**Kick-off: tracked bomb disposal robot**

Disposal teams need a remote-controlled tracked robot with a jointed arm, a gripper and cameras. The operator must be able to inspect a suspect object, pick it up and carry it off while people stay clear. We plan 60 a year.

**Handling**
- Payload 5 kg at full reach. Reach at least 1,300 mm from the arm's shoulder.
- It picks objects off the floor ahead of the vehicle.
- The gripper opens at least 160 mm, closes on a 2 mm wire and squeezes with at least 200 N.
- The operator needs a close view of the grip and a view all round.

**Moving**
- It passes a clear door opening of 760 mm.
- Ready to drive, it fits a van bay 1,650 mm long and 900 mm high.
- No more than 140 kg, because crews sometimes have to lift it.
- At least 1 m/s on level ground. It climbs stairs of up to 35° and stays put on them with the power off.

**Supply and control**
- 24 V, with two hours of mixed work on a charge.
- It works with the teams' present console: video at 580 MHz, control at 433 MHz, both aerials on feet with a 16 mm thread.
- All drives stop from a button on the robot, from the console, and when the radio link is lost. The arm must then hold its load, and the cameras must stay live.

**Surroundings**
Rain, mud and grit, then a rinse with a garden hose.

**Maker**
A precision machine shop. There will be no casting or plastic-moulding tools for this run, and fitters assemble each robot by hand.

**Design reasoning**

**Stairs decide the chassis**

I start with the stairs. At 35°, with risers of 175 and goings of 250, the edges lie 305 mm apart. Plain tracks with axles 660 apart rest on barely two edges and pitch at each one. Longer tracks would cure that, but they turn badly and fill corridors. I therefore keep 660 and add a swinging flipper, 336 between its axles, at each corner. Laid flat, the flippers stretch the base to 1,332 between tip axles, which spans four edges. One front pair would be lighter, but its base of 996 spans only three edges.

The robot stands on nine road rollers a side, 392 between the end ones. The large wheels clear level ground by about 10, so it scrubs less when it turns.

At 140 kg the slope asks for 140 × 9.81 × sin 35° = 788 N. Each track motor gives 16 N m through a 22:64 spur pair, about 43 N m at the wheel after losses. Two sides pull 2 × 43 / 0.115 = 748 N steadily and 1,740 N at their peak of 100 N m. At the limit mass the climb runs into overload, and the tracks' own drag adds to it.

A flipper pair works hardest when it lifts the nose with the loaded arm stretched forward. I estimate the centre of mass 224 ahead of the middle. The tips then carry 1,373 × 554 / 996 = 764 N, which is 257 N m at the axle. A 100 N m gear motor through the same spur pair gives 270. That is only 5% more than an estimate, so the loaded robot's centre of mass has to be measured before release.

Separate motors for all four flippers would add two of 3.4 kg each. Both flippers of a pair stand at one angle anyway, so they share a 25 mm steel shaft, which runs inside the track wheels' tube shafts. A fall could break the gears, so a friction clutch slips at 2 × 12.8 kN × 0.4 × 0.031 m, or about 320 N m. If one flipper takes all of that, the 21 mm core under the shaft's key seat sees 176 MPa in shear, which 42CrMo4 bears.

Each drive motor is 180 long. Two track motors face to face, with their mounts, need 436, and the hull is 294 wide inside. So one track motor sits at the left rear and the other at the right front, each with a flipper motor at the opposite end of its side.

**The hull**

A welded tub would have to be bored after welding to bring the axles in line. I use 8 mm side plates of 6061 instead, laser-cut and then finished on the router at the axle seats. Nose and tail are dowelled on. Pockets lighten most plates; the 8 mm deck under the arm stays solid because it takes the arm's whole moment. The batteries go into pods outside the side plates, within the track loops, where they leave the hull free for drives and electronics.

**The arm: two kinds of joint**

The upper arm is 606 and the forearm 581, and the pads' middle lies 300 beyond the wrist, so the reach is 1,487. The payload alone asks 5 × 9.81 × 1.487 = 73 N m of the shoulder. With the arm's own weight I estimate 193 there and 89 at the elbow.

The elbow suits a worm drive: the motor hides in the tube and the drum stays slim. The motor's 6.8 N m × 33 × 0.5 gives 112 N m. At 110 N m one bronze tooth sees 145 MPa at its root. At the shoulder's peak of 480 N m the same tooth would see 633, which bronze doesn't bear, and a larger wheel makes a bulky joint. The shoulder therefore gets a frameless motor and a 160:1 strain wave reducer: 1.9 × 160 × 0.7 = 213 N m.

Base, elbow and wrist share one design of worm, wheel and worm bearings. The worm's lead angle of 4.8° may creep under vibration, so these motors have spring brakes, as the shoulder has.

The arm's tubes are 54 across with 2 mm walls. At 193 N m the ground root end sees about 51 MPa. They are clamped and pinned in milled sockets.

In the gripper, one worm turns two wheels, and parallel links keep the pads square. Each finger gets 30.5 N m, or 30.5 / 0.134 = 228 N when nearly shut, and more when open.

**Current past turning joints**

Cables outside the arm would snag. Inside, a loom run straight through the elbow's 72 mm shaft would twist 178° in that length, far beyond what a cable bears. Base, elbow and wrist therefore have slip rings in their hollow shafts. The shoulder's bore of 18 is too small for a slip ring of that size, so its nine cables pass through a fixed sleeve and lie in a loose coil in the arm's root. The coil winds up as the arm rises.

Two 25.2 V packs feed the drives through a contactor. The button, the radio and the computer's watchdog each open it, and a second channel switches off the drives' torque. Computer, radio and cameras stay live.

**Making sixty a year**

Plate parts are laser-cut and routed, round parts turned, housings milled from block. The hollow axle and joint shafts and the large wheels are 7075; the flipper shafts, the spur gears of tracks and flippers, and the worms are steel. Rollers, skids and guide rails are acetal, which runs in grit without grease. The mast camera's shells and the cable guides are nylon printed from powder, since they need curved shells and no mould. The belts are rubber, built on toothed mandrels round aramid cord. Motors, reducers, bearings, worm wheels, slip rings, packs, drives and cameras are bought.

Each side is built flat on the bench with its drives. The clutches go between the two sides, then come nose, flipper shafts, tail, pan, electronics and rear deck. The arm is built joint by joint, with its cables threaded before each cap closes. Tracks slide on sideways before the outer wheels shut in their guide ribs. A skid on jack screws tensions each track, and a sliding tip axle each flipper belt. A battery comes out behind ten M3 screws, which is slow in the field.

**Against the brief**

- **Payload 5 kg at full reach:** to be tested. The shoulder needs an estimated 193 N m of its rated 200. Reaching forward, the centre of mass passes the first roller, so the front flippers must be down. Before release the controller has to lock the two together: no such reach unless the encoders show that pair down, and no raising it while the arm is out. Sideways on level ground the centre of mass moves about 179, from 193 N m over the weight of 110 kg, which is inside the rollers' outer ends at 259.
- **Reach 1,300:** met, 1,487.
- **Floor pick-up:** met by geometry, with the upper arm 30° above level, the forearm 45° down and the gripper 60° down.
- **Grip:** opening and closing met, 184 and 0.6. The 228 N supposes that the dry-running worm passes on 52% of its motor's power; below 46% it misses 200, so the squeeze has to be measured.
- **Views:** a zoom camera on the mast turns endlessly; two cameras watch the grip, one looks ahead and one behind. Met, though the housing shades part of the steepest downward view, and the raised arm hides what lies behind it.
- **Door 760:** met, 682 over the axle ends.
- **Van bay:** met, 1,474 long with flippers flat and 807 high.
- **Mass 140 kg:** to be weighed. I budget 105; a sum over the parts comes nearer 121.
- **Speed 1 m/s:** met by calculation, 10.5 rad/s × 0.115 m = 1.2.
- **Stairs of 35°:** to be tested, with the overload noted above. First the track motors' heating over a full flight must be worked out, and larger motors fitted if they run too hot. Slewing the fully loaded arm there asks 193 × sin 35° = 111 N m of a base rated at 110, so the controller must keep a loaded arm drawn in on stairs.
- **Holding without power:** to be tested. Tracks, flippers and the arm's lifting joints have brakes; wrist roll relies on its gearbox's friction. That could let a suspect object turn over, so before release the roll motor needs a spring brake that opens with the wrist's, since the slip rings of base and elbow are full; it lengthens the wrist box, which has only 2 to spare behind that motor, and its weight comes out of the 7 N m that the shoulder has in hand.
- **24 V:** met, with packs of 25.2 V and drives made for 24.
- **Two hours:** to be tested; 1,260 Wh allows 630 W on average.
- **Console:** to be tested. Each band has its aerial on a 16 mm thread, but the bought radio must still be matched to the console.
- **Stops:** to be tested, from button, console and a lost link in turn. The shoulder's brake then holds 2.5 × 160 = 400 N m against 193.
- **Rain, mud and hose:** to be tested. Two M3 holes in the shoulder's cap stay open, and the gripper's worm is uncovered. Two short screws in sealant must close the holes before a hose comes near, and a trial in grit must show whether the worm needs a cover.

Some other weak spots stay open. The flipper gears' flanks work near the limit of case-hardened steel; their life is still to be worked out, and wider gears follow if it falls short. The slip rings' ratings need a supplier's word. The camera's tilt cable twists 135° in a short length, and needs a longer free loop or a type rated for that. Between about 7° and 20° of lift the elbow passes the camera's base without a gap, so the controller has to slew the base about 1° first. Front and rear flippers can't both swing between the axles at once; the controller has to prevent it. The model doesn't yet include the changes I call for here: it still lacks the controller's locks, the roll motor's spring brake with the longer wrist box, the tilt cable's longer loop or rated type, and the two screws in the shoulder's cap.

design.py (build123d, millimetres) builds the pieces and their assembly, and ends with product, the parts list, where each made piece names the folder of its shop programs. Its other words: bodies: what moves as one, the first standing still; joins: how the copies of a body hold; joints: a tree, each at 0 in the pose drawn; loops: pins that close a linkage; couples: gears, screws, belts and cables; rolls: how it runs on the floor; cables: drawn only; order: each copy with the way it comes from, and how far; show: about six seconds of the product at work; along: threaded on before the wire is fixed; yearly: how many are made in a year; spec: the ratings, loads, sizes and flows of such a product; drives: what moves each axis; tools: tool points with their payload. Part 1 of 6:

FILE: design.py
"""Tracked bomb disposal robot: two main tracks, four flippers, a five-axis arm with a parallel gripper, and a dome camera.

The nose points to -x and the robot's left side to -y.
"""
import math

from build123d import *


# ---------------------------------------------------------------- hull
HULL_Y, WALL = 155, 8  # half width; side plates
END_X = 398  # inner faces of nose and tail
FLOOR_Z, CHINE, PAN_T, PAN_R = 63, 35, 4, 4  # belly pan, which slopes up at both ends
LIP_TOP, LIP_SCREW_Z, LIP_SCREW_Y = 120, 107, 50  # its upright lips lie in rebates of nose and tail
DECK_Z, DECK_T = 240, 4
BROW_Z, STEP_X, ARM_DECK_T = 296, -96, 8  # the raised front that carries the arm
NOSE_T, NOSE_RIB, TAIL_T = 12, 5, 8
NOSE_X = END_X + NOSE_T
SEAM_Y, SUNK_SEAM_Y = HULL_Y - WALL / 2, HULL_Y - 4.5  # lines of the screws that go into the side plates' edges; the pan's countersunk heads need more edge
END_SCREW_Z, BROW_SCREW_Z = (166, 220), (254, 276)
END_DOWEL_Z, END_DOWEL_OUT = (139, 193), 4.5  # dowels in nose and tail bring the two sides' axle seats in line
PAN_SCREW_X, DECK_SCREW_X, ARM_DECK_SCREW_X = (-345, -210, -55, 55, 210, 345), (-76, 100, 230, 365), (-380, -210, -126)
ARM_DECK_SCREW_Y, TAIL_SCREW_Y, STEP_SCREW_Y = (-70, 70), (-55, 55), (-135, -70, 0, 70, 135)
ARM_DECK_CORNER = 4
LAMP_Y, LAMP_Z, LAMP_D, LAMP_PCD, LAMP_SINK = 113, 184, 56, 48, 3
EYE_Z, EYE_THREAD, EYE_BOSS = 201, 24, 44  # drive cameras, M24 x 1.5
STOP_AT, SWITCH_AT, CHARGE_AT, FUSE_AT = (-48, 206), (48, 206), (0, 150), (-48, 150)  # on the tail plate
HANDLE_Y, HANDLE_T, HANDLE_FOOT, HANDLE_TOP, HANDLE_H, HANDLE_SCREW = 132.5, 15, 86, 60, 45, 72
MAST_AT, VIDEO_AERIAL_AT, WHIP_AT, AERIAL_THREAD = (288, -131), (390, -138), (350, 138), 16
POCKET_FLOOR, POCKET_R = 2.5, 9  # of the pockets that lighten plates

# ---------------------------------------------------------------- running gear; stations are distances from the centre plane
AXLE_X, AXLE_Z = 330, 135
WHEEL_R, WHEEL_TEETH = 113.5, 51  # of track and flipper wheels alike: they share a hub, so their belts run at one speed
TRACK_S, TRACK_W, TRACK_BACK, TRACK_CLEAT = 214, 96, 5, 6
TRACK_TEETH, TRACK_CLEATS = 144, 44
BELT_S, BELT_W, BELT_BACK, BELT_CLEAT = 309, 62, 4.5, 7
BELT_TEETH, BELT_CLEATS = 87, 29
TOOTH_R, GROOVE_R, RIB_W, RIB_H = 3.5, 4, 9, 8  # round belt teeth, their grooves, and the guide rib
RIB_GAP, CORD_T = 10, 1.2  # between the track wheels, which guide the rib; the layer of aramid cord in a belt
WHEEL_W, WHEEL_RIM, WEB_T, SPOKE_W, SPOKE_PAIRS = 23, 8.5, 12, 3.5, 8
FLIPPER_L, TIP_R, PLATE_T = 336, 56, 10
FRONT_FLIPPER, REAR_FLIPPER = 58.5, 47.5  # raised by so many degrees
TAPER = math.degrees(math.asin((WHEEL_R - TIP_R - TOOTH_R) / FLIPPER_L))
RAIL_L, RAIL_H, RAIL_W, RAIL_MID, RAIL_SCREWS = 200, 22, 24, 180, (-82, 56)
RAIL_SCREW_IN = 15  # from the rail's running face
HUB_D, HUB_PCD, HUB_SCREWS = 84, 96, 6  # wheel hub
TUBE_PCD, FLIPPER_PCD, HOUSING_PCD, HOUSING_D = 58, 56, 90, 70
TUBE_S, TUBE_END_S, TUBE_FLANGE_S = 121, 262, 240
AXLE_BEARING_S, HOUSING_END_S = 206, 230  # the outer bearing lies under the track's middle
AXLE_SEAL, AXLE_SLEEVE = (48, 62, 8), (40, 44.5, 14)  # DIN 3760 AS; the sleeve that it runs on: seat, nose, length
SEAL_LEAD = 20  # degrees of a sleeve's lead-in
INNER_WHEEL_S, OUTER_WHEEL_S = TRACK_S - RIB_GAP / 2, TRACK_S + RIB_GAP / 2 + WHEEL_W  # outer faces
DRIVE_WHEEL_S, IDLER_S = BELT_S - BELT_W / 2, BELT_S + BELT_W / 2 - WHEEL_W
IDLER_SEAT = 8  # shoulder behind the bearing of an idling wheel
O_RING_CORD, O_RING_END = 1.8, 22.5  # it lies behind the outer bush, in a gland 1.5 deep and 2.5 wide
SHAFT_D, SHAFT_S, END_KEY_S, CLUTCH_KEY_S = 25, 335, 298, 87  # flipper shaft
SHAFT_LEAD, BUSH_FLANGE_T, HUB_SHIM_T, END_FLOAT = 1, 1.5, 1, 0.1  # the shims are picked at assembly to leave this float on each side
ROLLERS, ROLLER_PITCH, ROLLER_D, ROLLER_L = 9, 49, 46, 90
ROLLER_X = [(k - ROLLERS // 2) * ROLLER_PITCH for k in range(ROLLERS)]
ROLLER_Z = TRACK_CLEAT + TRACK_BACK + TOOTH_R + ROLLER_D / 2
ROLLER_SEAT, ROLLER_FLOAT = 80, 0.4  # where its outer bearing starts; room for the acetal to grow
ROLLER_RAIL_T, LONG_PILLAR, GUARD_Z, GUARD_X, GUARD_T = 12, 73, 77, (-171.5, -73.5, 73.5, 171.5), 8
POD_L, POD_H, POD_D, POD_WALL, POD_Z, POD_END_T, PANEL_T, PANEL_RIB = 368, 100, 77, 3, 162, 10, 6, 2.5
POD_RAIL = 8  # square bar along each lip of the channel, into which the panel is screwed
CHANNEL_H = POD_H - 2 * POD_RAIL
POD_END_X, POD_SCREW_UP, POD_PLUG_X = (POD_L - POD_END_T) / 2, 30, 120
PANEL_NODES = (0, 128, 172)  # where the panel's ribs meet its rim; each has a screw
POD_GASKET_T, POD_GROOVE, GASKET_W, GASKET_PLAY = 2, 1.3, 8, 0.5  # the foam gasket, and its groove in the panel's back
GASKET_L, GASKET_H, PACK_PLAY = POD_L - 8, CHANNEL_H + 2, 0.5  # the gasket's outside; room round the battery
SKID_L, SKID_W, SKID_T, SKID_GROOVE = 500, 36, 20, (16, 5.5)  # it rises by up to 30 more under the upper run, which takes up 12 mm of belt
SKID_RISE, SKID_RAMP, SKID_NOSE = 5, 14, 40  # it lifts the run so far above the wheels; its ends' slope and their radius

# ---------------------------------------------------------------- track and flipper drives
DRIVE_MODULE, GEAR_TEETH, PINION_TEETH, GEAR_W = 2, 64, 22, 18
GEAR_BORE, PINION_BORE = 40, 20
DRIVE_CENTRES = DRIVE_MODULE * (GEAR_TEETH + PINION_TEETH) / 2
TRACK_MOTOR_ANGLE, FLIPPER_MOTOR_ANGLE = 197, 42  # seen from outside, about their axles
SHORT_PILLAR, STAND_H, PILLAR_R, PILLAR_ANGLES = 28, 73, 37, (-90, 0, 90)
MOTOR_PLATE_D, MOTOR_PLATE_T, BIG_PCD, BIG_PILOT = 88, 10, 70, 60
CIRCLIP_T = 1.75  # DIN 471, 40 mm
TRACK_GEAR_S = HULL_Y - WALL - CIRCLIP_T - GEAR_W
FLIPPER_GEAR_S = TRACK_GEAR_S - STAND_H + SHORT_PILLAR
CLUTCH_D, LINING_T, PRESSER_T, TAB_WASHER_T, CLUTCH_NUT_T, CLUTCH_TAIL = 80, 3, 4, 1.25, 9, 30
DISC_SPRINGS, DISC_T, DISC_CONE = 2, 2.25, 0.95  # nested; the cone is 2.95 high when free, so they work on the flat of their curve
GUARD_WALL, GUARD_LUGS = 2, ((DRIVE_CENTRES + 23, 23), (DRIVE_CENTRES + 23, -23), (-53, -52))  # guard round each greased track gear
FLUTE_D, FLUTE_R, FLUTES = 9, 20.5, (60, 180, 300)  # they turn the presser and the tab washer with the hub
RING_W, READER_H, READER_PITCH, READER_OUT = 6, 20, 20, 7  # magnetic encoders
RING_R = 28
READER_POST_S = FLIPPER_GEAR_S - CLUTCH_TAIL + RING_W + 0.5 - READER_H
READER_POST_TURN, READER_POST_H = 135, (AXLE_Z - FLOOR_Z + END_X - CHINE - AXLE_X) / math.sqrt(2)  # it stands on the pan's slope, between two bends

# ---------------------------------------------------------------- arm
BASE_X, SHOULDER_Z, ARM_Y = -283, 402, -19
UPPER_L, UPPER_DROP = 606, 25  # the upper arm's tube lies below the shoulder axis
FORE_L, FORE_ANGLE = 581, 13
TUBE_D, TUBE_WALL, COLLAR_D, COLLAR_L, CLAMP_W = 54, 2, 58, 16, 12
TUBE_END_D, TUBE_END_L = 53.7, 43  # the drawn tubes are ground to size where they lie in their sockets
DRUM_D, DRUM_BACK, DRUM_FRONT, CAP_T, CAP_PCD, DRUM_BORE = 104, -43, 31, 5, 96, 90
BARREL_R, BARREL_END, NECK_X, SOCKET_X, PIN_X = 30, 22, -62, -41, -50
PIN_ANGLES = (90, 180, 225)  # screws that pin a tube, about its axis
WORM_MODULE, WORM_WHEEL_TEETH, WORM_LEAD, WORM_CENTRES, WORM_WHEEL_W, WORM_HALF = 2.5, 33, 7.85, 56, 20, 20
FAR_SEAT, NEAR_SEAT, WORM_NUT_D, WORM_NUT_PITCH = -38, 34, 36, 1.5  # outer faces of the worm's bearings, and the fine thread of the nut that preloads them
WORM_CONE = 2.4  # at a worm's ends, in modules
WORM_BACKLASH = 0.4
WHEEL_KEYS, WHEEL_WASHER_T = (0, 180), 3
SLEEVE_L, JOINT_MOTOR_PCD, SLEEVE_SCREWS = 28, 35, -20  # the last is the angle of the motor's first screw
COUPLING_Z, COUPLING_D, CROSS_L, CROSS_FLOAT, COUPLING_HUB_L = 35, 22, 11.5, 0.25, 18  # Oldham coupling between motor and worm
TONGUE_W, TONGUE_H, TONGUE_PLAY = 6, 4.5, 0.14
FLANGE_Z, FLANGE_PCD, CABLE_BORE, RING_Z = -51, 52, 24, 15  # output shaft of a worm joint
ROOT_W, UPPER_NECK, UPPER_SOCKET, FORE_ROOT_D, FORE_NECK, FORE_SOCKET = 64, 72, 46, 66, 48, 31
UPPER_FLARE, FORE_FLARE = 1.4, 1.1  # slopes of the cones behind the roots' collars
TURNTABLE_D, TURNTABLE_H, SHIM_T = 172, 26, 2
BASE_SHAFT_D, BASE_SHAFT_PCD, BASE_PILOT, DOWEL_ANGLES = 48, 38, 2, (30, 150, 270)
TURNTABLE_Z = BROW_Z + ARM_DECK_T + SHIM_T
SLEW = (55, 120, 15, 65, 105)  # crossed roller bearing RU85: bore, outside, width, bolt circles
PIVOT, PIVOT_AT = (50, 80, 13), 9  # crossed roller bearing RB5013: bore, outside, width
RETAINER_T, RETAINER_PCD, PIVOT_SEAL, ROOT_PCD, ROOT_PILOT = 11, 92, (65, 80, 8), 36, 3
RETAINER_NOSE, RETAINER_GAP = 3, 0.1  # the retainer stands so far out for its seal, and off the pedestal, so that its screws press the ring
PIVOT_SLEEVE = (59, 61, 12.5)  # the sleeve that the seal runs on: seat, nose, length
BASE_WORM_Z, BASE_CASE_SCREWS = 269, ((43, 41), (-43, 41), (47, -72), (-56, -20))
BASE_CASE_TURN, BASE_CASE_DOWELS = 18, ((-49, 12), (49, -24))  # turned so that its motor clears the step
PEDESTAL_Y, PEDESTAL_L, FOOT_W, TOE_L, TOE_T = ARM_Y + ROOT_W / 2 + 1 + RETAINER_NOSE, 63, 80, 45, 11
FOOT_DROP = SHOULDER_Z - TURNTABLE_Z - TURNTABLE_H
FOOT_SCREWS = [(x, y) for x in (-32, 32) for y in (-14, 60)]
CASE_R, CASE_L, CASE_WALL, CASE_LID_T, LOBE_R, LOBE_DROP, LOBE_BLEND = 62, 94, 10, 4, 50, 38, 30
CASE_PCD, SPLINE_PCD, CUP_PCD, CUP_DEPTH, DUCT_DROP = 94, 100, 40, 23.8, 56  # strain wave set 32
CASE_DOWELS, CUP_SHIM_T, CUP_SCREW = (30, 150), 0.2, 8
CARRIER_AT, CARRIER_L, CARRIER_PCD, END_PLATE_T, BRAKE_PCD, BRAKE_L, BRAKE_BORE = 31, 37, 98, 6, 64, 14, 35
LID_SCREWS = ((-41.5, 41.5), (41.5, 41.5), (-36, -62), (36, -62))
CAPSULE_D, JOINT_CAPSULE_L, BASE_CAPSULE_L = 24.8, 57, 86  # capsule slip rings in the shafts of elbow and wrist, and of the base
CAPSULE_BORE, LEDGE_BORE, LEDGE_T = 25, 22, 1.5  # a capsule's seat, and the ledge that it stands on
JOINT_CAPSULE_Z, BASE_CAPSULE_Z = FLANGE_Z + LEDGE_T + JOINT_CAPSULE_L, RING_Z  # where the rotor comes out of the case
STUB_D, STUB_FLATS, STUB_L, STUB_IN = 17, 14.5, 6, 8  # the rotor's end
STAY_D, STAY_PLAY, STAY_GAP, STAY_W, STAY_T = 20.4, 0.4, 1, 7, 3  # the collar that keeps a rotor from turning, and its arms
COIL_R, COIL_QUARTERS, COIL_TOP, COIL_FOOT = 36, 7, 22.5, -8.5  # the loom's coil in the upper arm's root, with the arm laid back
HORN_R, LOOM_R, LOOM_GRIP = 16, 4.6, (12, 10)  # the horn that leads into the coil; the loom's ring of cables; its grommet's bore and length

# ---------------------------------------------------------------- wrist and gripper
BOX_FRONT, BOX_L, BOX_H, BOX_W, BOX_WALL, BOX_BACK, BOX_NOSE, COVER_T, COVER_FLOOR = -60, 234, 84, 71, 4, 8, 18, 5, 1.8
ROLL_OUT = 38  # roll axis from the wrist flange
COVER_SCREWS = [(x, y) for x in (BOX_FRONT + 6, BOX_FRONT + BOX_L - 6) for y in (6 - BOX_H / 2, BOX_H / 2 - 6)]
POD_CAMERA_L, POD_CAMERA_W, POD_CAMERA_H, POD_SCREW_X, POD_SCREW_Y = 60, 42, 33, 52, 10
POD_RECESS = (30, 29, 3)
NOSE_COVER_T, NOSE_COVER_SCREWS = 1.5, [(x, y) for x in (-26, 26) for y in (-31, 31)]
ROLL_PLATE_AT, ROLL_PLATE_T, SLIP_PCD, ROLL_PLATE_SCREW = 122, 6, 50, 22  # behind the box's front
ROLL_HOME_AT, MAGNET = 81, (5, 3)  # the roll axis's magnet, behind the box's front
REED_OFFSET = 5  # a magnet's pole passes so far from the middle of its reed, where the reed is keenest
SPINDLE_D, SPINDLE_NOSE, SPINDLE_BACK, GRIP_MOTOR_AT, GRIP_MOTOR_PCD = 45, 22, 105, 12, 28
TAIL_PLUG_L, ROLL_SHAFT_D = 11, 12
PALM_H, PALM_SLOT, PALM_WALL, PALM_SCREWS = 46, 32.4, 14, [(x, y) for x in (-21, 21) for y in (-10, 10)]
GRIP_MODULE, GRIP_TEETH, GRIP_LEAD, GRIP_WHEEL_W, GRIP_WORM_HALF = 2, 24, 6.3, 14, 15
DRIVE_PIVOT, GUIDE_OFFSET, LINK_L, LINK_W, LINK_T, LINK_GAP, LINK_SCREW_R = (64, 34), (26, -22), 134, 15, 5, 22, 10
GRIP_ANGLE, GRIP_SHUT, GRIP_WIDE = 34, 1.2, 45
FINGER_H, FINGER_L, FINGER_FACE, PAD_L, PAD_T, FACING_T = 44, 100, -30, 70, 5, 1.5
FLUTE_PITCH = 13
FORK_ROOM, KNUCKLE_WINDOW = 9, (32, 15)  # round each pin in a finger; depth and height of the window in its knuckle
LINK_WEB, LINK_WEB_T, LINK_WEB_SCREWS = (30, 122), 6, (48, 84)  # closes a pair of drive links: from, to
LINK_VENTS, LINK_VENT = (96, 103, 110), (12, 4)
PAD_SCREWS = [(x, z) for x in (49, 81) for z in (-FLUTE_PITCH, FLUTE_PITCH)]

# ---------------------------------------------------------------- mast and dome camera
MAST_D, MAST_FLANGE_T, MAST_PCD, MAST_PIN, HEAD_Z = 40, 4, 26, 16, 546
HEAD_D, HEAD_BASE_H, HEAD_FLOOR, HEAD_PCD, POST_PCD, PAN_ANGLE = 152, 46, 6, 116, 44, -38
HEAD_NECK_D, HEAD_NECK_H, PAN_HOME_R = 144, 4, 28  # the yoke's skirt hangs over this neck
BALL_R, BALL_UP, BALL_HALF, SHELL, CHEEK_UP, CHEEK_Y = 72, 142, 36, 2.5, 69, 41  # heights above the yoke's foot
PAN_TEETH, PAN_PINION_TEETH, PAN_PLATE_T, PAN_MOTOR_PCD = 72, 18, 6, 24  # module 1
PAN_CENTRES = (PAN_TEETH + PAN_PINION_TEETH) / 2
CHEEK_SCREWS = ((-41, 0), (41, 0), (-41, -54), (41, -54), (0, 44))
BALL_GAP, SCOOP_FALL = 3, 4  # room under the ball; degrees by which the scoop in front of it falls outward, so that rain and silt run off
TILT_RANGE, TILT_OVERRUN, TILT_STOP_R = (-45, 90), 3, 40  # a pin in a groove stops the ball so far past its range
TILT_HOME_R, TILT_HOME_ANGLE = 24, 45  # the magnet that passes the home switch when the camera is level
TILT_HUB = (60, 16, 8)
WINDOW_X, WINDOW_D = 63, 58
TILT_SCREWS = [(x, y) for x in (-21, 21) for y in (-25, 8)]
ZOOM_SCREWS = ((-24, 0), (24, 0))

# ---------------------------------------------------------------- electronics
TRAY_L, TRAY_W, TRAY_T, TRAY_UP = 384, 268, 4, 12
TRAY_SCREWS = [(x, y) for x in (-182, 182) for y in (-50, 50)]
TRAY_WINDOWS = [(-153, -71, -56, 56), (-30, 22, -56, 56), (116, 164, -40, 40)]  # they let air under the boards and the computer
SERVO_AT = {"right track": (-126, -97), "shoulder": (0, -97), "rear flippers": (126, -97), "front flippers": (-126, 97), "left track": (126, 97)}
RADIO_AT, COMPUTER_AT, CONTACTOR_AT, RETURN_AT, UNIT_SCREW = (0, 97), (140, 0), (72, 0), (90, 46), 52
FUSES_AT, FUSES_H, FUSES_SCREWS = (74, -50), 40, ((-22, 0), (22, 0))
POWER_BOARD_AT, POWER_BOARD, DRIVER_BOARD_AT, DRIVER_BOARD = (-112, 0), (110, 100), (-4, 0), (80, 100)
UNIT_H, SOCKET_H, SOCKET_PITCH, CONTACTOR_H, RETURN_H = 30, 8, 28, 61, 50
POWER_PLUGS = {"battery": (46, -27), "stop": (46, 0), "coil": (46, 27), "radio": (-30, 42), "computer": (0, 42), "cameras": (28, 42), "lamps": (-46, 0), "control": (0, -42),
               "remote stop": (-30, -42), "second stop": (-46, -30), "drives": (-46, 26), "precharge": (30, -42)}
WALL_UNITS = {"Ideal diode": ((56, 192), (70, 40), 4), "Brake chopper": ((-105, 185), (104, 56), 2)}  # in pockets of each side plate, which cools them: middle, size, terminals
WALL_UNIT_H, TERMINAL_H, TERMINAL_PITCH = 11, 6, 16
DRIVER_PLUGS = {"motor A": (-34, -26), "motor B": (-34, 26), "supply": (34, -26), "bus": (34, 26), "encoder A": (9, -44), "encoder B": (3.5, 44)}
BOARD_T, BOARD_EDGE, BOARD_UP, DRIVER_BOARDS, DRIVER_STEP = 1.6, 5, 10, 4, 20

# ---------------------------------------------------------------- standard parts
PITCH = {3: 0.5, 4: 0.7, 5: 0.8, 6: 1, 8: 1.25, 12: 1.75}
CLEARANCE = {3: 3.4, 4: 4.5, 5: 5.5, 6: 6.6, 8: 9}  # ISO 273, medium
CAP_HEAD = {3: (5.5, 2.5), 4: (7, 3), 5: (8.5, 4), 6: (10, 5), 8: (13, 6)}  # ISO 4762: head, key
BUTTON_HEAD = {3: (5.7, 1.65, 2), 4: (7.6, 2.2, 2.5), 5: (9.5, 2.75, 3)}  # ISO 7380: head, height, key
SUNK_KEY = {3: 2, 4: 2.5, 5: 3, 6: 4, 8: 5}  # ISO 10642: the head is 2.24 d across
BEARINGS = {"6901": (12, 24, 6), "7202": (15, 35, 11), "QJ202": (15, 35, 11), "6805": (25, 37, 7), "3805": (25, 37, 10), "6908": (40, 62, 12), "6809": (45, 58, 7)}
GROMMET_HOLE, GROMMET_T = 10, 4
SLIP = 0.04  # taken off a shaft or spigot that slides into its bore
IDLER_BORE, ROLL_BORE, ROTOR_BORE = (BEARINGS[size][1] + 0.03 for size in ("3805", "6809", "6805"))  # outer rings with a shoulder on one side only are bonded in
TIGHT, EASY = -0.02, 0.03  # reamed holes that hold a dowel, and that slide onto it
TUBE_PLAY = 0.25  # taken off a plug in a drawn tube
PLUG_D = TUBE_D - 2 * TUBE_WALL - TUBE_PLAY
JOINT_SHAFT_BORE, GRIP_SHAFT_BORE = (10 + SLIP, 9 + SLIP), (8 + SLIP, 7 + SLIP)  # for motor shafts with a flat: diameter, and across the flat
PAN_SHAFT_BORE = TILT_SHAFT_BORE = (6 + SLIP, 5.5 + SLIP)

UP, DOWN = (0, 0, 1), (0, 0, -1)
LOW, HIGH = (Align.CENTER, Align.CENTER, Align.MIN), (Align.CENTER, Align.CENTER, Align.MAX)


# ================================================================ features
def polar(radius, angle):
    return radius * math.cos(math.radians(angle)), radius * math.sin(math.radians(angle))


def spot(point, way=UP):
    """The place of a hole or screw: on a face, with z pointing out of it."""
    return Plane(origin=point, z_dir=way).location


def spots(points, z, way=UP):
    return [spot((x, y, z), way) for x, y in points]


def bolt_circle(pcd, count, z, way=UP, start=0):
    return spots([polar(pcd / 2, start + 360 * k / count) for k in range(count)], z, way)


def radial(radius, z, angles):
    return [spot((*polar(radius, a), z), (*polar(1, a), 0)) for a in angles]


def sunk_by(places, depth):
    return [place * Pos(0, 0, -depth) for place in places]


def half_section(*corners):
    """Half the section of a turned piece, from corners (diameter, z) or (diameter, z, chamfer)."""
    points, rim = [Vector(c[0] / 2, 0, c[1]) for c in corners], []
    for k, (corner, p) in enumerate(zip(corners, points)):
        rim += [p + (points[n % len(points)] - p).normalized() * corner[2] for n in (k - 1, k + 1)] if len(corner) > 2 else [p]
    return Face(Wire.make_polygon(rim))


def cut_holes(places, *corners):
    with Locations(*places):
        add(Solid.revolve(half_section(*corners), 360, Axis.Z), mode=Mode.SUBTRACT)


def drilled(places, d, depth):
    cut_holes(places, (0, 0), (d, 0), (d, -depth), (0, -depth))


def tapped(places, m, depth, pitch=None):
    """Blind thread, with the tap drill three pitches deeper."""
    pitch = pitch or PITCH[m]
    core, floor = round(m - pitch, 1), depth + 3 * pitch
    cut_holes(places, (0, 0), (m, 0), (m, -depth), (core, -depth), (core, -floor), (0, -floor - 0.3 * core))


def countersunk(places, m, depth):
    head, hole = 2.24 * m, CLEARANCE[m]
    cut_holes(places, (0, 1), (head + 2, 1), (hole, (hole - head) / 2), (hole, -depth), (0, -depth))


def counterbored(places, m, sink, depth):
    head, hole = CAP_HEAD[m][0] + 1, CLEARANCE[m]
    cut_holes(places, (0, 0), (head, 0), (head, -sink), (hole, -sink), (hole, -depth), (0, -depth))


def key_seat(shaft_d, z, length, width, depth, corner=None, angle=0):
    """DIN 6885 seat on the +x side of a shaft along z, or turned from there. It has round ends, or the corners of a smaller cutter for a square-ended key."""
    with BuildSketch(Plane.YZ.rotated((0, 0, angle)).offset(shaft_d / 2 - depth)) as seat:
        with Locations((0, z)):
            if corner:
                RectangleRounded(width, length + 2 * corner, corner)
            else:
                SlotOverall(length, width, rotation=90)
    extrude(seat.sketch, amount=depth + 1, mode=Mode.SUBTRACT)


def keyway(width, reach, angle=0):
    """DIN 6885 keyway right through a hub, on the +x side or turned from there."""
    Box(reach, width, 400, rotation=(0, 0, angle), align=(Align.MIN, Align.CENTER, Align.CENTER), mode=Mode.SUBTRACT)


def d_section(d, across):
    """A round shaft or bore with one flat, on its +x side."""
    with BuildSketch() as section:
        Circle(d / 2)
        with Locations((across, 0)):
            Rectangle(d, d, mode=Mode.SUBTRACT)
    return section.sketch


def hex_socket(key, top, depth):
    with BuildSketch(Plane.XY.offset(top)) as socket:
        RegularPolygon(key / 2, 6, major_radius=False)
    extrude(socket.sketch, amount=-depth, mode=Mode.SUBTRACT)


def gear_outline(module, teeth, backlash, shift=0):
    """Involute teeth of 20 degrees, the first on +x. Where a worm wheel's throat curves away from its middle, they are shifted outward."""
    pitch_r = module * teeth / 2
    base, tip, root = pitch_r * math.cos(math.radians(20)), pitch_r + module + min(shift, 0.3 * module), pitch_r - 1.25 * module + shift
    backlash -= 2 * shift * math.tan(math.radians(20))

    def half_width(r):
        slant = math.acos(min(base / r, 1))
        return math.degrees(math.pi / teeth / 2 - backlash / pitch_r / 2 + math.tan(math.radians(20)) - math.radians(20) - math.tan(slant) + slant)

    foot = max(base, root + 0.3 * module)
    flank = [(r, half_width(r)) for r in (foot, (foot + tip) / 2, tip)]
    toe = flank[0][1] + math.degrees(0.25 * module / root)
    edges = []
    for k in range(teeth):
        a = 360 * k / teeth
        rise, fall = [polar(r, a - w) for r, w in flank], [polar(r, a + w) for r, w in reversed(flank)]
        edges += [Edge.make_line(polar(root, a - toe), rise[0]), Edge.make_three_point_arc(*rise), Edge.make_line(rise[-1], fall[0]), Edge.make_three_point_arc(*fall),
                  Edge.make_line(fall[-1], polar(root, a + toe)), Edge.make_line(polar(root, a + toe), polar(root, a + 360 / teeth - toe))]
    return Face(Wire(edges))


def worm_sizes(module, teeth, lead, centres):
    """Pitch diameters of wheel and worm, and the lead angle."""
    wheel = teeth * lead / math.pi
    worm = 2 * centres - wheel
    return wheel, worm, math.degrees(math.atan(lead / math.pi / worm))


def worm_wheel_teeth(module, teeth, lead, centres, width):
    """Throated teeth, which wrap round the worm and bear on it along a line."""
    wheel, worm, helix = worm_sizes(module, teeth, lead, centres)
    twist, crest = math.degrees(width * math.tan(math.radians(helix)) / wheel), worm / 2 + module
    rise = crest - math.sqrt(crest ** 2 - width ** 2 / 4)
    return Solid.make_loft([(Pos(0, 0, way * width / 2) * Rot(0, 0, way * twist) * gear_outline(wheel / teeth, teeth, WORM_BACKLASH, abs(way) * rise)).outer_wire() for way in (-1, 0, 1)])


def worm_thread(module, lead, pitch_d, length):
    """Cuts a right-hand thread of 40 degrees, whose groove crosses +x at z = 0."""
    def flank(r):
        return lead / 4 + (r - pitch_d / 2) * math.tan(math.radians(20))

    root, over = pitch_d / 2 - 1.25 * module, pitch_d / 2 + 1.2 * module
    groove = Face(Wire.make_polygon([(root, 0, -flank(root)), (over, 0, -flank(over)), (over, 0, flank(over)), (root, 0, flank(root))]))
    turn = Solid.sweep(groove, Wire([Edge.make_helix(lead, lead, pitch_d / 2)]), is_frenet=True)
    turns = math.ceil(length / 2 / lead + 0.5)
    for k in range(-turns, turns):
        add(Pos(0, 0, k * lead) * turn, mode=Mode.SUBTRACT)


def rounded(corners, radius):
    with BuildSketch() as shape:
        Polygon(*corners, align=None)
        fillet(shape.vertices(), radius)
    return shape.sketch if shape.face().normal_at().Z > 0 else Sketch([-shape.face()])


def pockets(boxes, top, depth):
    """Round-cornered pockets (x0, x1, y0, y1), sunk from the face at z = top; a negative depth goes upward."""
    with BuildSketch(Plane.XY.offset(top)) as plan:
        for x0, x1, y0, y1 in boxes:
            with Locations(((x0 + x1) / 2, (y0 + y1) / 2)):
                RectangleRounded(abs(x1 - x0), abs(y1 - y0), POCKET_R)
    extrude(plan.sketch, amount=-depth, mode=Mode.SUBTRACT)


def inset(corners, gap, radius, bosses=(), boss_d=0):
    """A pocket between ribs: the cell's outline drawn in by half a rib, less its round bosses, with the cutter's corners."""
    with BuildSketch() as pocket:
        Polygon(*corners, align=None)
        offset(amount=-gap, kind=Kind.INTERSECTION)
        for boss in bosses:
            with Locations(boss):
                Circle(boss_d / 2, mode=Mode.SUBTRACT)
        fillet(pocket.vertices(), radius)
    return pocket.sketch


# ================================================================ hull
def motor_place(end, angle):
    """A drive motor's axis on a side plate, with x pointing away from its axle."""
    return Pos(end * AXLE_X, AXLE_Z) * Rot(0, 0, angle) * Pos(DRIVE_CENTRES, 0)


def pillar_spots(z, way=UP):
    return spots([polar(PILLAR_R, a) for a in PILLAR_ANGLES], z, way)


def wall_unit_screws(size):
    return [(end * (size[0] / 2 - 6), 0) for end in (-1, 1)]


WALL_UNIT_SCREWS = [Pos(at) * p for at, size, _ in WALL_UNITS.values() for p in spots(wall_unit_screws(size), WALL)]
POD_SCREWS = [(i * POD_END_X, k * POD_SCREW_UP) for i in (-1, 1) for k in (-1, 1)]
GUARD_PLACE = Pos(AXLE_X, AXLE_Z) * Rot(0, 0, TRACK_MOTOR_ANGLE)  # on the driven axle, with x toward the motor
SIDE_POCKETS = [(-168, -43, 88, 225), (-37, 100, 88, 225), (106, 168, 88, 143), (106, 168, 181, 225), (190, 288, 158, 225), (294, 358, 191, 225), (-270, -190, 79, 152), (-382, -303, 191, 225)]


def side_plate(front):
    """Seen from outside, with the nose toward front * x. Each side drives its track at +x and a flipper pair at -x."""
    chine_z, brow_x, step_x = FLOOR_Z + CHINE, NOSE_X - WALL, -STEP_X + WALL
    corners = [(END_X - CHINE, FLOOR_Z), (END_X, chine_z), (END_X, DECK_Z), (brow_x, DECK_Z), (brow_x, BROW_Z), (step_x, BROW_Z), (step_x, DECK_Z),
               (-END_X, DECK_Z), (-END_X, chine_z), (CHINE - END_X, FLOOR_Z)]

    def edge(x, y, way, line=SEAM_Y):
        return spot((front * x, y, line - HULL_Y + WALL), (front * way[0], way[1], 0))

    with BuildPart() as plate:
        with BuildSketch() as outline:
            Polygon(*[(front * x, y) for x, y in corners][::front], align=None)
            fillet(outline.vertices().filter_by_position(Axis.Y, 0, LIP_TOP), PAN_R)
            with Locations((-AXLE_X, AXLE_Z), (AXLE_X, AXLE_Z)):
                Circle(HOUSING_D / 2, mode=Mode.SUBTRACT)
            with Locations((POD_PLUG_X, POD_Z)):
                Circle(14, mode=Mode.SUBTRACT)  # battery plug
        extrude(amount=WALL)
        pockets(SIDE_POCKETS + [(front * x0, front * x1, 232, 281) for x0, x1 in ((121, 250), (256, 386))], 0, POCKET_FLOOR - WALL)
        drilled([Pos(end * AXLE_X, AXLE_Z) * p for end in (-1, 1) for p in bolt_circle(HOUSING_PCD, 4, WALL, start=45)], 5, WALL)
        countersunk([motor_place(*m) * p for m in ((1, TRACK_MOTOR_ANGLE), (-1, FLIPPER_MOTOR_ANGLE)) for p in pillar_spots(WALL)], 6, WALL)
        drilled([Pos(0, POD_Z) * p for p in spots(POD_SCREWS, WALL)], CLEARANCE[5], WALL)
        drilled(spots([(x, GUARD_Z) for x in GUARD_X], WALL), CLEARANCE[6], WALL)
        drilled([GUARD_PLACE * p for p in spots(GUARD_LUGS, WALL)], 4, WALL)
        countersunk(WALL_UNIT_SCREWS, 3, POCKET_FLOOR)  # under the pod
        drilled([edge(end * END_X, z, (end, 0)) for end in (-1, 1) for z in END_DOWEL_Z], 4 + TIGHT, 15 - END_DOWEL_OUT)
        tapped([edge(end * END_X, z, (end, 0)) for end in (-1, 1) for z in END_SCREW_Z] + [edge(x, z, (way, 0)) for x, way in ((brow_x, 1), (step_x, -1)) for z in BROW_SCREW_Z]
               + [edge(-x, DECK_Z, (0, 1)) for x in DECK_SCREW_X] + [edge(-x, BROW_Z, (0, 1)) for x in ARM_DECK_SCREW_X], 4, 10.5)
        tapped([edge(end * END_X, LIP_SCREW_Z, (end, 0), SUNK_SEAM_Y) for end in (-1, 1)] + [edge(-x, FLOOR_Z, (0, -1), SUNK_SEAM_Y) for x in PAN_SCREW_X], 4, 10.5)
    return plate.part


def make_left_side_plate():
    return side_plate(-1)


def make_right_side_plate():
    return side_plate(1)


def seam(along, line=SEAM_Y):
    return [(u, side * line) for u in along for side in (-1, 1)]


def upright_seam(heights):
    return [(y, z) for z, y in seam(heights)]


def on_slope(end, along):
    """A place under the pan's slope, so far along it from the middle of a reader's post."""
    foot = Vector(AXLE_X, AXLE_Z) + Vector(along, -READER_POST_H - PAN_T).rotate(Axis.Z, 45)
    return spot((end * foot.X, end * (READER_POST_S - WALL / 2), foot.Y - FLOOR_Z), (end, 0, -1))


READER_POST_SCREWS = [on_slope(end, along) for end in (-1, 1) for along in (-9, 9)]
PAN_SCREWS = seam(PAN_SCREW_X, SUNK_SEAM_Y)
LIP_SIDE_SCREWS, LIP_MIDDLE_SCREWS = ([(side * y, LIP_SCREW_Z) for side in (-1, 1)] for y in (SUNK_SEAM_Y, LIP_SCREW_Y))


def make_belly_pan():
    """z = 0 is its floor."""
    def side(out):
        lean = out * math.tan(math.radians(22.5))
        half = [(END_X - CHINE + lean, -out), (END_X + out, CHINE - lean), (END_X + out, LIP_TOP - FLOOR_Z)]
        return FilletPolyline(*[(-x, z) for x, z in reversed(half)], *half, radius=PAN_R + out)

    with BuildPart() as pan:
        with BuildSketch(Plane.XZ):
            with BuildLine():
                inside, outside = side(0), side(PAN_T)
                for end in (0, 1):
                    Line(inside @ end, outside @ end)
            make_face()
        extrude(amount=HULL_Y, both=True)
        countersunk(spots(PAN_SCREWS + TRAY_SCREWS, -PAN_T, DOWN) + READER_POST_SCREWS, 4, PAN_T)
        for screws, d in ((LIP_SIDE_SCREWS, CLEARANCE[4]), (LIP_MIDDLE_SCREWS, 4)):
            drilled([spot((end * (END_X + PAN_T), y, z - FLOOR_Z), (end, 0, 0)) for end in (-1, 1) for y, z in screws], d, PAN_T)
    return pan.part


def end_plate_seams(thickness):
    """Cuts the rebate for the pan's lip, and the holes that join nose or tail to the sides."""
    with Locations((0, LIP_TOP + 0.5)):
        Box(3 * HULL_Y, LIP_TOP, PAN_T, align=(Align.CENTER, Align.MAX, Align.MIN), mode=Mode.SUBTRACT)
    countersunk(spots(LIP_SIDE_SCREWS + LIP_MIDDLE_SCREWS, thickness), 4, thickness)
    drilled(spots(upright_seam(END_SCREW_Z), thickness), CLEARANCE[4], thickness)
    drilled(spots(upright_seam(END_DOWEL_Z), 0, DOWN), 4 + EASY, END_DOWEL_OUT + 1)


def make_nose_plate():
    low, top, rib = FLOOR_Z + CHINE, 222, 3
    with BuildPart() as nose:
        with BuildSketch():
            with Locations((0, (low + DECK_Z) / 2)):
                Rectangle(2 * HULL_Y, DECK_Z - low)
        extrude(amount=NOSE_T)
        with BuildSketch(Plane.XY.offset(NOSE_T)) as pockets:
            for side in (-1, 1):
                for cell in ([(0, 109), (LAMP_Y, 109), (LAMP_Y, 155), (96, 155), (80, 178), (60, 154), (0, 154)], [(LAMP_Y, 109), (146, 109), (146, 155), (LAMP_Y, 155)],
                             [(0, 154), (60, 154), (80, 178), (80, top), (0, top)]):
                    add(inset([(side * x, y) for x, y in cell][::side], rib, 3.5, [(0, EYE_Z)], EYE_BOSS))
        extrude(amount=-NOSE_RIB, mode=Mode.SUBTRACT)
        for side in (-1, 1):
            lamp = Pos(side * LAMP_Y, LAMP_Z)
            drilled([lamp * spot((0, 0, NOSE_T))], LAMP_D + 0.4, LAMP_SINK)
            drilled([lamp * spot((0, 0, NOSE_T))], 33, NOSE_T)
            drilled([lamp * p for p in bolt_circle(LAMP_PCD, 3, NOSE_T, start=90)], CLEARANCE[3], NOSE_T)
        drilled([spot((0, EYE_Z, NOSE_T))], EYE_THREAD, NOSE_T)
        drilled([spot((0, 232, NOSE_T))], 6, NOSE_T)  # microphone
        end_plate_seams(NOSE_T)
    return nose.part


def make_tail_plate():
    low = FLOOR_Z + CHINE
    with BuildPart() as tail:
        with BuildSketch():
            with Locations((0, (low + DECK_Z) / 2)):
                Rectangle(2 * HULL_Y, DECK_Z - low)
            with Locations(STOP_AT, SWITCH_AT, CHARGE_AT, FUSE_AT):
                Circle(22.3 / 2, mode=Mode.SUBTRACT)  # IEC 60947-5-1 panel holes
        extrude(amount=TAIL_T)
        drilled([spot((0, EYE_Z, TAIL_T))], EYE_THREAD, TAIL_T)
        pockets([(side * 72, side * 141, 128, 232) for side in (-1, 1)], 0, POCKET_FLOOR - TAIL_T)
        tapped([spot((y, DECK_Z, TAIL_T / 2), (0, 1, 0)) for y in TAIL_SCREW_Y], 4, 10.5)
        end_plate_seams(TAIL_T)
    return tail.part


def bulkhead(foot, rim):
    """Closes one end of the raised front; its pockets leave this rim above its foot."""
    with BuildPart() as plate:
        with Locations((0, (foot + BROW_Z) / 2)):
            Box(2 * HULL_Y, BROW_Z - foot, WALL, align=LOW)
        pockets([(y0, y1, foot + rim, BROW_Z - 5) for y0, y1 in ((-143, -77), (-63, 63), (77, 143))], 0, POCKET_FLOOR - WALL)
        drilled(spots(upright_seam(BROW_SCREW_Z), WALL), CLEARANCE[4], WALL)
        tapped([spot((y, BROW_Z, WALL / 2), (0, 1, 0)) for y in ARM_DECK_SCREW_Y], 4, 10.5)
    return plate.part


def make_brow_plate():
    return bulkhead(DECK_Z, 5)


def make_step_plate():
    """Stands on the rear deck's front edge. Screws from below press the sealant in that lap, and their holes are blind."""
    foot = DECK_Z + DECK_T
    with BuildPart() as plate:
        add(bulkhead(foot, 15))
        tapped([spot((y, foot, WALL / 2), (0, -1, 0)) for y in STEP_SCREW_Y], 4, 10.5)
    return plate.part


STEP_SCREWS = [(STEP_X - WALL / 2, y) for y in STEP_SCREW_Y]
DECK_SCREWS = seam(DECK_SCREW_X) + [(END_X + TAIL_T / 2, y) for y in TAIL_SCREW_Y]
ARM_DECK_SCREWS = seam(ARM_DECK_SCREW_X) + [(x, y) for x in (WALL / 2 - NOSE_X, STEP_X - WALL / 2) for y in ARM_DECK_SCREW_Y]


def under_deck(points):
    """Points of the base's gear case, on top of the arm deck."""
    return [Pos(BASE_X, 0) * Rot(0, 0, -BASE_CASE_TURN) * spot((-x, y, ARM_DECK_T)) for x, y in points]


def make_arm_deck():
    """Left solid: it takes the arm's whole moment to the walls."""
    with BuildPart() as deck:
        with BuildSketch() as outline:
            with Locations(((STEP_X - NOSE_X) / 2, 0)):
                Rectangle(NOSE_X + STEP_X, 2 * HULL_Y)
            fillet(outline.vertices().group_by(Axis.X)[0], ARM_DECK_CORNER)
            with Locations((BASE_X, 0)):
                Circle(SLEW[0] / 2, mode=Mode.SUBTRACT)  # centres the slew bearing's shim
        extrude(amount=ARM_DECK_T)
        drilled(spots(ARM_DECK_SCREWS, ARM_DECK_T), CLEARANCE[4], ARM_DECK_T)
        drilled([Pos(BASE_X, 0) * p for p in bolt_circle(SLEW[3], 8, ARM_DECK_T)], CLEARANCE[5], ARM_DECK_T)
        drilled(under_deck(BASE_CASE_SCREWS), 5, ARM_DECK_T)
        drilled(under_deck(BASE_CASE_DOWELS), 6 + TIGHT, ARM_DECK_T)
    return deck.part


HANDLE_SCREWS = [(i * HANDLE_SCREW, k * HANDLE_Y) for i in (-1, 1) for k in (-1, 1)]
DECK_POCKETS = [(x0, x1, side * 5, side * y) for x0, x1, y in ((-80, 65, 105), (75, 220, 105), (230, 385, 72)) for side in (-1, 1)]  # clear of seams, handles and mast


def make_rear_deck():
    with BuildPart() as deck:
        with BuildSketch():
            with Locations((STEP_X - WALL, 0)):
                Rectangle(END_X + TAIL_T - STEP_X + WALL, 2 * HULL_Y, align=(Align.MIN, Align.CENTER))
            with Locations(MAST_AT):
                Circle(7.5, mode=Mode.SUBTRACT)
        extrude(amount=DECK_T)
        pockets(DECK_POCKETS, 0, POCKET_FLOOR - DECK_T)
        drilled(spots(DECK_SCREWS + STEP_SCREWS, DECK_T), CLEARANCE[4], DECK_T)
        drilled(spots(HANDLE_SCREWS, DECK_T), CLEARANCE[6], DECK_T)
        drilled([Pos(MAST_AT) * p for p in bolt_circle(MAST_PCD, 4, DECK_T, start=45)], CLEARANCE[5], DECK_T)
        drilled(spots([VIDEO_AERIAL_AT, WHIP_AT], DECK_T), AERIAL_THREAD, DECK_T)
    return deck.part


def make_mast_doubler():
    """Bonded under the deck, about the mast's axis."""
    with BuildPart() as doubler:
        with BuildSketch():
            with Locations((0, 17)):
                RectangleRounded(110, 64, 8)
        extrude(amount=GROMMET_T)
        Hole(GROMMET_HOLE / 2)
        drilled(bolt_circle(MAST_PCD, 4, GROMMET_T, start=45), CLEARANCE[5], GROMMET_T)
    return doubler.part

def make_handle():
    bar, leg = 11, 27
    with BuildPart() as handle:
        with BuildSketch() as outline:
            Polygon((-HANDLE_FOOT, 0), (leg - HANDLE_FOOT, 0), (8 - HANDLE_TOP, HANDLE_H - bar), (HANDLE_TOP - 8, HANDLE_H - bar), (HANDLE_FOOT - leg, 0), (HANDLE_FOOT, 0),
                    (HANDLE_TOP, HANDLE_H), (-HANDLE_TOP, HANDLE_H), align=None)
            fillet(outline.vertices().filter_by_position(Axis.Y, 1, HANDLE_H), 4)
        extrude(amount=HANDLE_T / 2, both=True)
        tapped([spot((side * HANDLE_SCREW, 0, 0), (0, -1, 0)) for side in (-1, 1)], 6, 10)
    return handle.part


def make_lamp_bezel():
    with BuildPart() as bezel:
        revolve(half_section((40.2, 0, 0.3), (LAMP_D, 0, 0.3), (LAMP_D, 9, 1.5), (34.4, 9, 2), (34.4, 4), (40.2, 4)), Axis.Z)
        tapped(bolt_circle(LAMP_PCD, 3, 0, DOWN, start=90), 3, 5)
    return bezel.part


PANEL_SCREW_X = sorted({end * x for end in (-1, 1) for x in PANEL_NODES})
PANEL_SCREWS = [(x, edge * (POD_H - POD_RAIL) / 2) for x in PANEL_SCREW_X for edge in (-1, 1)]
POD_RAIL_SCREWS = [spot((end * POD_END_X, POD_RAIL / 2, 0), (0, 1, 0)) for end in (-1, 1)]
POD_RAIL_PLACES = [Rot(0, 0, angle) * Pos(0, (POD_H - POD_RAIL) / 2, POD_D - POD_RAIL / 2) for angle in (0, 180)]


def make_pod_channel():
    """Stock channel; its back lies on the side plate."""
    with BuildPart() as pod:
        Box(POD_L, CHANNEL_H, POD_D, align=LOW)
        with Locations((0, 0, POD_WALL)):
            Box(POD_L, CHANNEL_H - 2 * POD_WALL, POD_D, align=LOW, mode=Mode.SUBTRACT)
        drilled(spots(POD_SCREWS, 0, DOWN), CLEARANCE[5], POD_WALL)
        drilled([spot((POD_PLUG_X, 0, 0), DOWN)], 25, POD_WALL)
        drilled([spot((end * POD_END_X, CHANNEL_H / 2, TRACK_S - HULL_Y), (0, 1, 0)) for end in (-1, 1)], CLEARANCE[6], POD_WALL)
        drilled([rail * p for rail in POD_RAIL_PLACES for p in sunk_by(POD_RAIL_SCREWS, POD_RAIL)], CLEARANCE[3], POD_WALL)
    return pod.part


def make_pod_end():
    """x runs outward from the channel's back, y upward."""
    depth, half = POD_D - POD_WALL, CHANNEL_H / 2 - POD_WALL
    with BuildPart() as end:
        Box(depth, 2 * half, POD_END_T, align=(Align.MIN, Align.CENTER, Align.CENTER))
        tapped([spot((0, k * POD_SCREW_UP, 0), (-1, 0, 0)) for k in (-1, 1)], 5, 10)
        tapped([spot((depth - POD_RAIL / 2, k * half, 0), (0, k, 0)) for k in (-1, 1)], 3, 10)
        drilled([spot((TRACK_S - HULL_Y - POD_WALL, half, 0), (0, 1, 0))], 6.3, 50)  # guides the skid's stud
    return end.part


def make_pod_rail():
    """Bonded along a lip and screwed through it to the pod's ends. The panel's screws lie in it, outside the gasket."""
    with BuildPart() as rail:
        Box(POD_L, POD_RAIL, POD_RAIL)
        drilled(spots([(x, 0) for x in PANEL_SCREW_X], POD_RAIL / 2), 3, POD_RAIL)
        countersunk(POD_RAIL_SCREWS, 3, POD_RAIL)
    return rail.part


def gasket_band(play=0):
    with BuildSketch() as band:
        RectangleRounded(GASKET_L + 2 * play, GASKET_H + 2 * play, 4 + play)
        RectangleRounded(GASKET_L - 2 * (GASKET_W + play), GASKET_H - 2 * (GASKET_W + play), 3 - play, mode=Mode.SUBTRACT)
    return band.sketch


def make_side_panel():
    """Its rim is drawn down on the rails, so the groove's depth sets the gasket's squeeze; between two screws it bows by 0.02."""
    _, node, end = PANEL_NODES
    with BuildPart() as panel:
        Box(POD_L, POD_H, PANEL_T, align=LOW)
        with BuildSketch(Plane.XY.offset(PANEL_T)):
            for i in (-1, 1):
                for k in (-1, 1):
                    for cell in ([(0, 0), (84, 0), (node, 47), (0, 47)], [(84, 0), (end, 0), (node, 47)], [(end, 0), (end, 47), (node, 47)]):
                        add(inset([(i * x, k * y) for x, y in cell][::i * k], 2, 2.2, PANEL_SCREWS, 9))
        extrude(amount=-PANEL_RIB, mode=Mode.SUBTRACT)
        extrude(gasket_band(GASKET_PLAY), amount=POD_GROOVE, mode=Mode.SUBTRACT)
        countersunk(spots(PANEL_SCREWS, PANEL_T), 3, PANEL_T)
    return panel.part


def make_pod_gasket():
    """Closed-cell foam, squeezed by 35%. It seals on the pod's lips and ends, and presses the battery home."""
    with BuildPart() as gasket:
        extrude(gasket_band(), amount=POD_GASKET_T)
    return gasket.part


SKID_SCREWS = [spot((end * POD_END_X, -SKID_GROOVE[1], 0), (0, 1, 0)) for end in (-1, 1)]


def make_track_skid():
    """The belt's teeth run on y = 0, and its rib in the groove."""
    half, ramp, drop = SKID_L / 2, SKID_RAMP, 5
    with BuildPart() as skid:
        with BuildSketch() as outline:
            Polygon((-half, -SKID_T), (half, -SKID_T), (half, -drop), (half - ramp, 0), (ramp - half, 0), (-half, -drop), align=None)
            fillet(outline.vertices().group_by(Axis.Y)[-1], SKID_NOSE)
        extrude(amount=SKID_W / 2, both=True)
        Box(SKID_L, 2 * SKID_GROOVE[1], SKID_GROOVE[0], mode=Mode.SUBTRACT)
        countersunk(SKID_SCREWS, 6, SKID_T)
    return skid.part


def make_roller_rail():
    with BuildPart() as rail:
        with BuildSketch():
            with Locations((0, 57)):
                RectangleRounded(424, 64, 12)
            with Locations((0, 66), (-122.5, 66), (122.5, 66)):
                SlotOverall(64, 22, mode=Mode.SUBTRACT)
        extrude(amount=ROLLER_RAIL_T)
        drilled(spots([(x, ROLLER_Z) for x in ROLLER_X], ROLLER_RAIL_T), 12, ROLLER_RAIL_T)
        drilled(spots([(x, GUARD_Z) for x in GUARD_X], ROLLER_RAIL_T), CLEARANCE[6], ROLLER_RAIL_T)
    return rail.part


GUARD_GROOVE = 3


def make_roller_guard():
    pitch = ROLLER_PITCH / 3
    with BuildPart() as guard:
        with BuildSketch():
            RectangleRounded(25 * pitch, 28, 3)
        extrude(amount=GUARD_T)
        with Locations(*[(k * pitch, 0, GUARD_T) for k in range(-12, 13) if all(abs(k * pitch - x) > 9 for x in GUARD_X)]):
            Box(7, 28, GUARD_GROOVE, align=HIGH, mode=Mode.SUBTRACT)
        countersunk(spots([(x, 0) for x in GUARD_X], GUARD_T), 6, GUARD_T)
    return guard.part


def make_road_roller():
    mid, neck = TRACK_S - HULL_Y - ROLLER_RAIL_T - 2, ROLLER_D - 2 * (RIB_H - TOOTH_R)
    seat, shoulder = 23.95, ROLLER_SEAT - ROLLER_FLOAT
    with BuildPart() as roller:
        revolve(half_section((seat, 0, 0.5), (ROLLER_D, 0, 1), (ROLLER_D, mid - 6), (neck, mid - 6), (neck, mid + 6), (ROLLER_D, mid + 6), (ROLLER_D, ROLLER_L, 1),
                             (seat, ROLLER_L, 0.5), (seat, shoulder), (21, shoulder), (21, 6), (seat, 6)), Axis.Z)
    return roller.part


def make_roller_sleeve():
    """The axle screw clamps it between the inner rings, so that the whole stack bears the bending."""
    with BuildPart() as sleeve:
        revolve(half_section((12.2, 0), (16, 0, 0.3), (16, ROLLER_SEAT - 6, 0.3), (12.2, ROLLER_SEAT - 6)), Axis.Z)
    return sleeve.part


# ================================================================ axles and drives
def make_axle_housing():
    spigot, neck, seat, end = HOUSING_D - SLIP, HOUSING_D - 1, AXLE_BEARING_S - HULL_Y + WALL, HOUSING_END_S - HULL_Y + WALL
    with BuildPart() as housing:
        revolve(half_section((62, 0, 0.5), (spigot, 0, 0.5), (spigot, WALL), (104, WALL), (104, WALL + 6, 0.5), (neck, WALL + 6, 1.5), (neck, end, 0.5), (62, end, 1), (62, seat), (58, seat),
                             (58, 12), (62, 12)), Axis.Z)
        countersunk(bolt_circle(HOUSING_PCD, 4, WALL + 6, start=45), 5, 6)
    return housing.part


def sleeve_section(d, seat, nose, length, stock=0):
    """With stock on its diameters, this is the sleeve before it is ground."""
    cone, bore = (d - nose) / 2 / math.tan(math.radians(SEAL_LEAD)), seat + SLIP - stock
    return (bore, 0, 1 + stock / 2), (d + stock, 0), (d + stock, length - cone), (nose + stock, length), (bore, length)


def seal_sleeve(*sizes):
    """The hardened, plunge-ground land of a lip seal, bonded on its shaft. The lip rides up the cone at its far end."""
    with BuildPart() as sleeve:
        revolve(half_section(*sleeve_section(*sizes)), Axis.Z)
    return sleeve.part


def make_axle_sleeve():
    """Its nose is the shoulder of the outer bearing, too."""
    return seal_sleeve(AXLE_SEAL[0], *AXLE_SLEEVE)


def circlip_groove(d, groove, low, high):
    return (d, low), (groove, low), (groove, high), (d, high)


TUBE_KEY, KEY_CORNER = TRACK_GEAR_S + GEAR_W / 2 - TUBE_S, 3.1


def make_tube_shaft():
    gear, flange, end = TRACK_GEAR_S - TUBE_S, TUBE_FLANGE_S - TUBE_S, TUBE_END_S - TUBE_S
    with BuildPart() as tube:
        revolve(half_section((28, 0, 0.5), (40 - SLIP, 0, 0.5), *circlip_groove(40 - SLIP, 37.5, gear - 1.85, gear), *circlip_groove(40 - SLIP, 37.5, gear + GEAR_W, gear + GEAR_W + 1.85),
                             (40, gear + GEAR_W + 2.5), (40, flange - 8), (72, flange - 8, 0.5), (72, flange, 0.5), (36 - SLIP, flange), (36 - SLIP, end, 0.5),
                             (28, end, 0.5), (28, end - O_RING_END), (26, end - O_RING_END), (26, 21), (28, 21)), Axis.Z)
        key_seat(40, TUBE_KEY, GEAR_W, 12, 3.9, KEY_CORNER)
        drilled(bolt_circle(TUBE_PCD, 6, flange), 6, 8)
    return tube.part


def make_wheel_hub():
    """z = 0 bears on the inner track wheel."""
    outer, web, end = OUTER_WHEEL_S - WEB_T - INNER_WHEEL_S, TUBE_FLANGE_S - INNER_WHEEL_S, DRIVE_WHEEL_S + WEB_T - INNER_WHEEL_S
    seat, room = HUB_D - SLIP, HUB_D - 6
    with BuildPart() as hub:
        revolve(half_section((room, -WEB_T, 0.5), (seat, -WEB_T, 0.5), (seat, 0), (106, 0), (106, 9), (HUB_D, 9), (HUB_D, outer - 9), (106, outer - 9), (106, outer),
                             (seat, outer), (seat, end, 0.5), (room, end, 0.5), (room, web + 8), (36, web + 8), (36, web, 0.5), (room, web)), Axis.Z)
        drilled(bolt_circle(TUBE_PCD, 6, web + 8), CLEARANCE[6], 8)
        drilled(bolt_circle(HUB_PCD, HUB_SCREWS, 0, DOWN) + bolt_circle(HUB_PCD, HUB_SCREWS, outer), 5, 9)
    return hub.part


def make_wheel_spacer():
    length = DRIVE_WHEEL_S - OUTER_WHEEL_S
    with BuildPart() as spacer:
        revolve(half_section((HUB_D + 0.2, 0, 0.5), (106, 0, 0.5), (106, length, 0.5), (HUB_D + 0.2, length, 0.5)), Axis.Z)
        drilled(bolt_circle(HUB_PCD, HUB_SCREWS, length), CLEARANCE[5], length)
        drilled([p for k, p in enumerate(bolt_circle(HUB_PCD - 1, 5 * HUB_SCREWS, length)) if k % 5], 8, length)  # lightening; the wheels cover both ends
    return spacer.part


def axle_gear(hub_d, spokes):
    with BuildPart() as gear:
        extrude(gear_outline(DRIVE_MODULE, GEAR_TEETH, 0.12), amount=GEAR_W)
        revolve(half_section((0, 0), (GEAR_BORE + 1, 0), (GEAR_BORE, 0.5), (GEAR_BORE, GEAR_W - 0.5), (GEAR_BORE + 1, GEAR_W), (0, GEAR_W)), Axis.Z, mode=Mode.SUBTRACT)
        with BuildSketch() as windows:
            Circle(56)
            Circle(hub_d / 2, mode=Mode.SUBTRACT)
            with PolarLocations(40, spokes):
                Rectangle(50, 7, mode=Mode.SUBTRACT)
            fillet(windows.vertices(), 5.5)
        extrude(amount=GEAR_W, mode=Mode.SUBTRACT)
    return gear.part


def make_track_gear():
    with BuildPart() as gear:
        add(axle_gear(60, 6))
        keyway(12, 22.2)  # DIN 6885-3, low, for the tube's thin wall
    return gear.part


def make_flipper_gear():
    """Gripped between the linings of the slip clutch: 12.8 kN on two faces at 31 mm and a friction of 0.4 slip at 320 N m, and at 298 after 0.35 of wear.

    It turns at 5 rpm and runs on a bonded dry film, so that no grease comes near the linings."""
    return axle_gear(CLUTCH_D + 1, 8)


GUARD_DEEP = HULL_Y - WALL - TRACK_GEAR_S + 3


def make_gear_guard():
    """Keeps a track gear's grease off the boards and the clutch. z = 0 lies on the side plate; nose or tail closes its open side."""
    gear, pinion = (DRIVE_MODULE * (teeth + 2) / 2 + 1.5 for teeth in (GEAR_TEETH, PINION_TEETH))

    def outline(wall):
        with BuildSketch() as shape:
            Circle(gear + wall)
            with Locations((DRIVE_CENTRES, 0)):
                Circle(pinion + wall)
        return shape.sketch

    with BuildPart() as guard:
        extrude(outline(GUARD_WALL), amount=-GUARD_DEEP - GUARD_WALL)
        with Locations(*GUARD_LUGS):
            Cylinder(6.5, 3, align=HIGH)
        extrude(outline(0), amount=-GUARD_DEEP, mode=Mode.SUBTRACT)
        with Locations(Rot(0, 0, -TRACK_MOTOR_ANGLE) * Pos(END_X - AXLE_X - 0.5, 0)):
            Box(20, 200, 200, align=(Align.MIN, Align.CENTER, Align.CENTER), mode=Mode.SUBTRACT)
            Box(10, 34, GUARD_DEEP, align=HIGH, mode=Mode.SUBTRACT)
        drilled([spot((0, 0, 0))], 42, 2 * GUARD_DEEP)
        drilled([spot((DRIVE_CENTRES, 0, 0))], 2 * pinion - 1.5, 2 * GUARD_DEEP)
        drilled([Pos(DRIVE_CENTRES, 0) * p for p in bolt_circle(BIG_PCD, 4, 6.5 - SHORT_PILLAR, start=45)], 11, GUARD_DEEP)  # clear of the motor's screws
        drilled(spots(GUARD_LUGS, 0), CLEARANCE[4], 3)
    return guard.part


PINION_HUB = 10
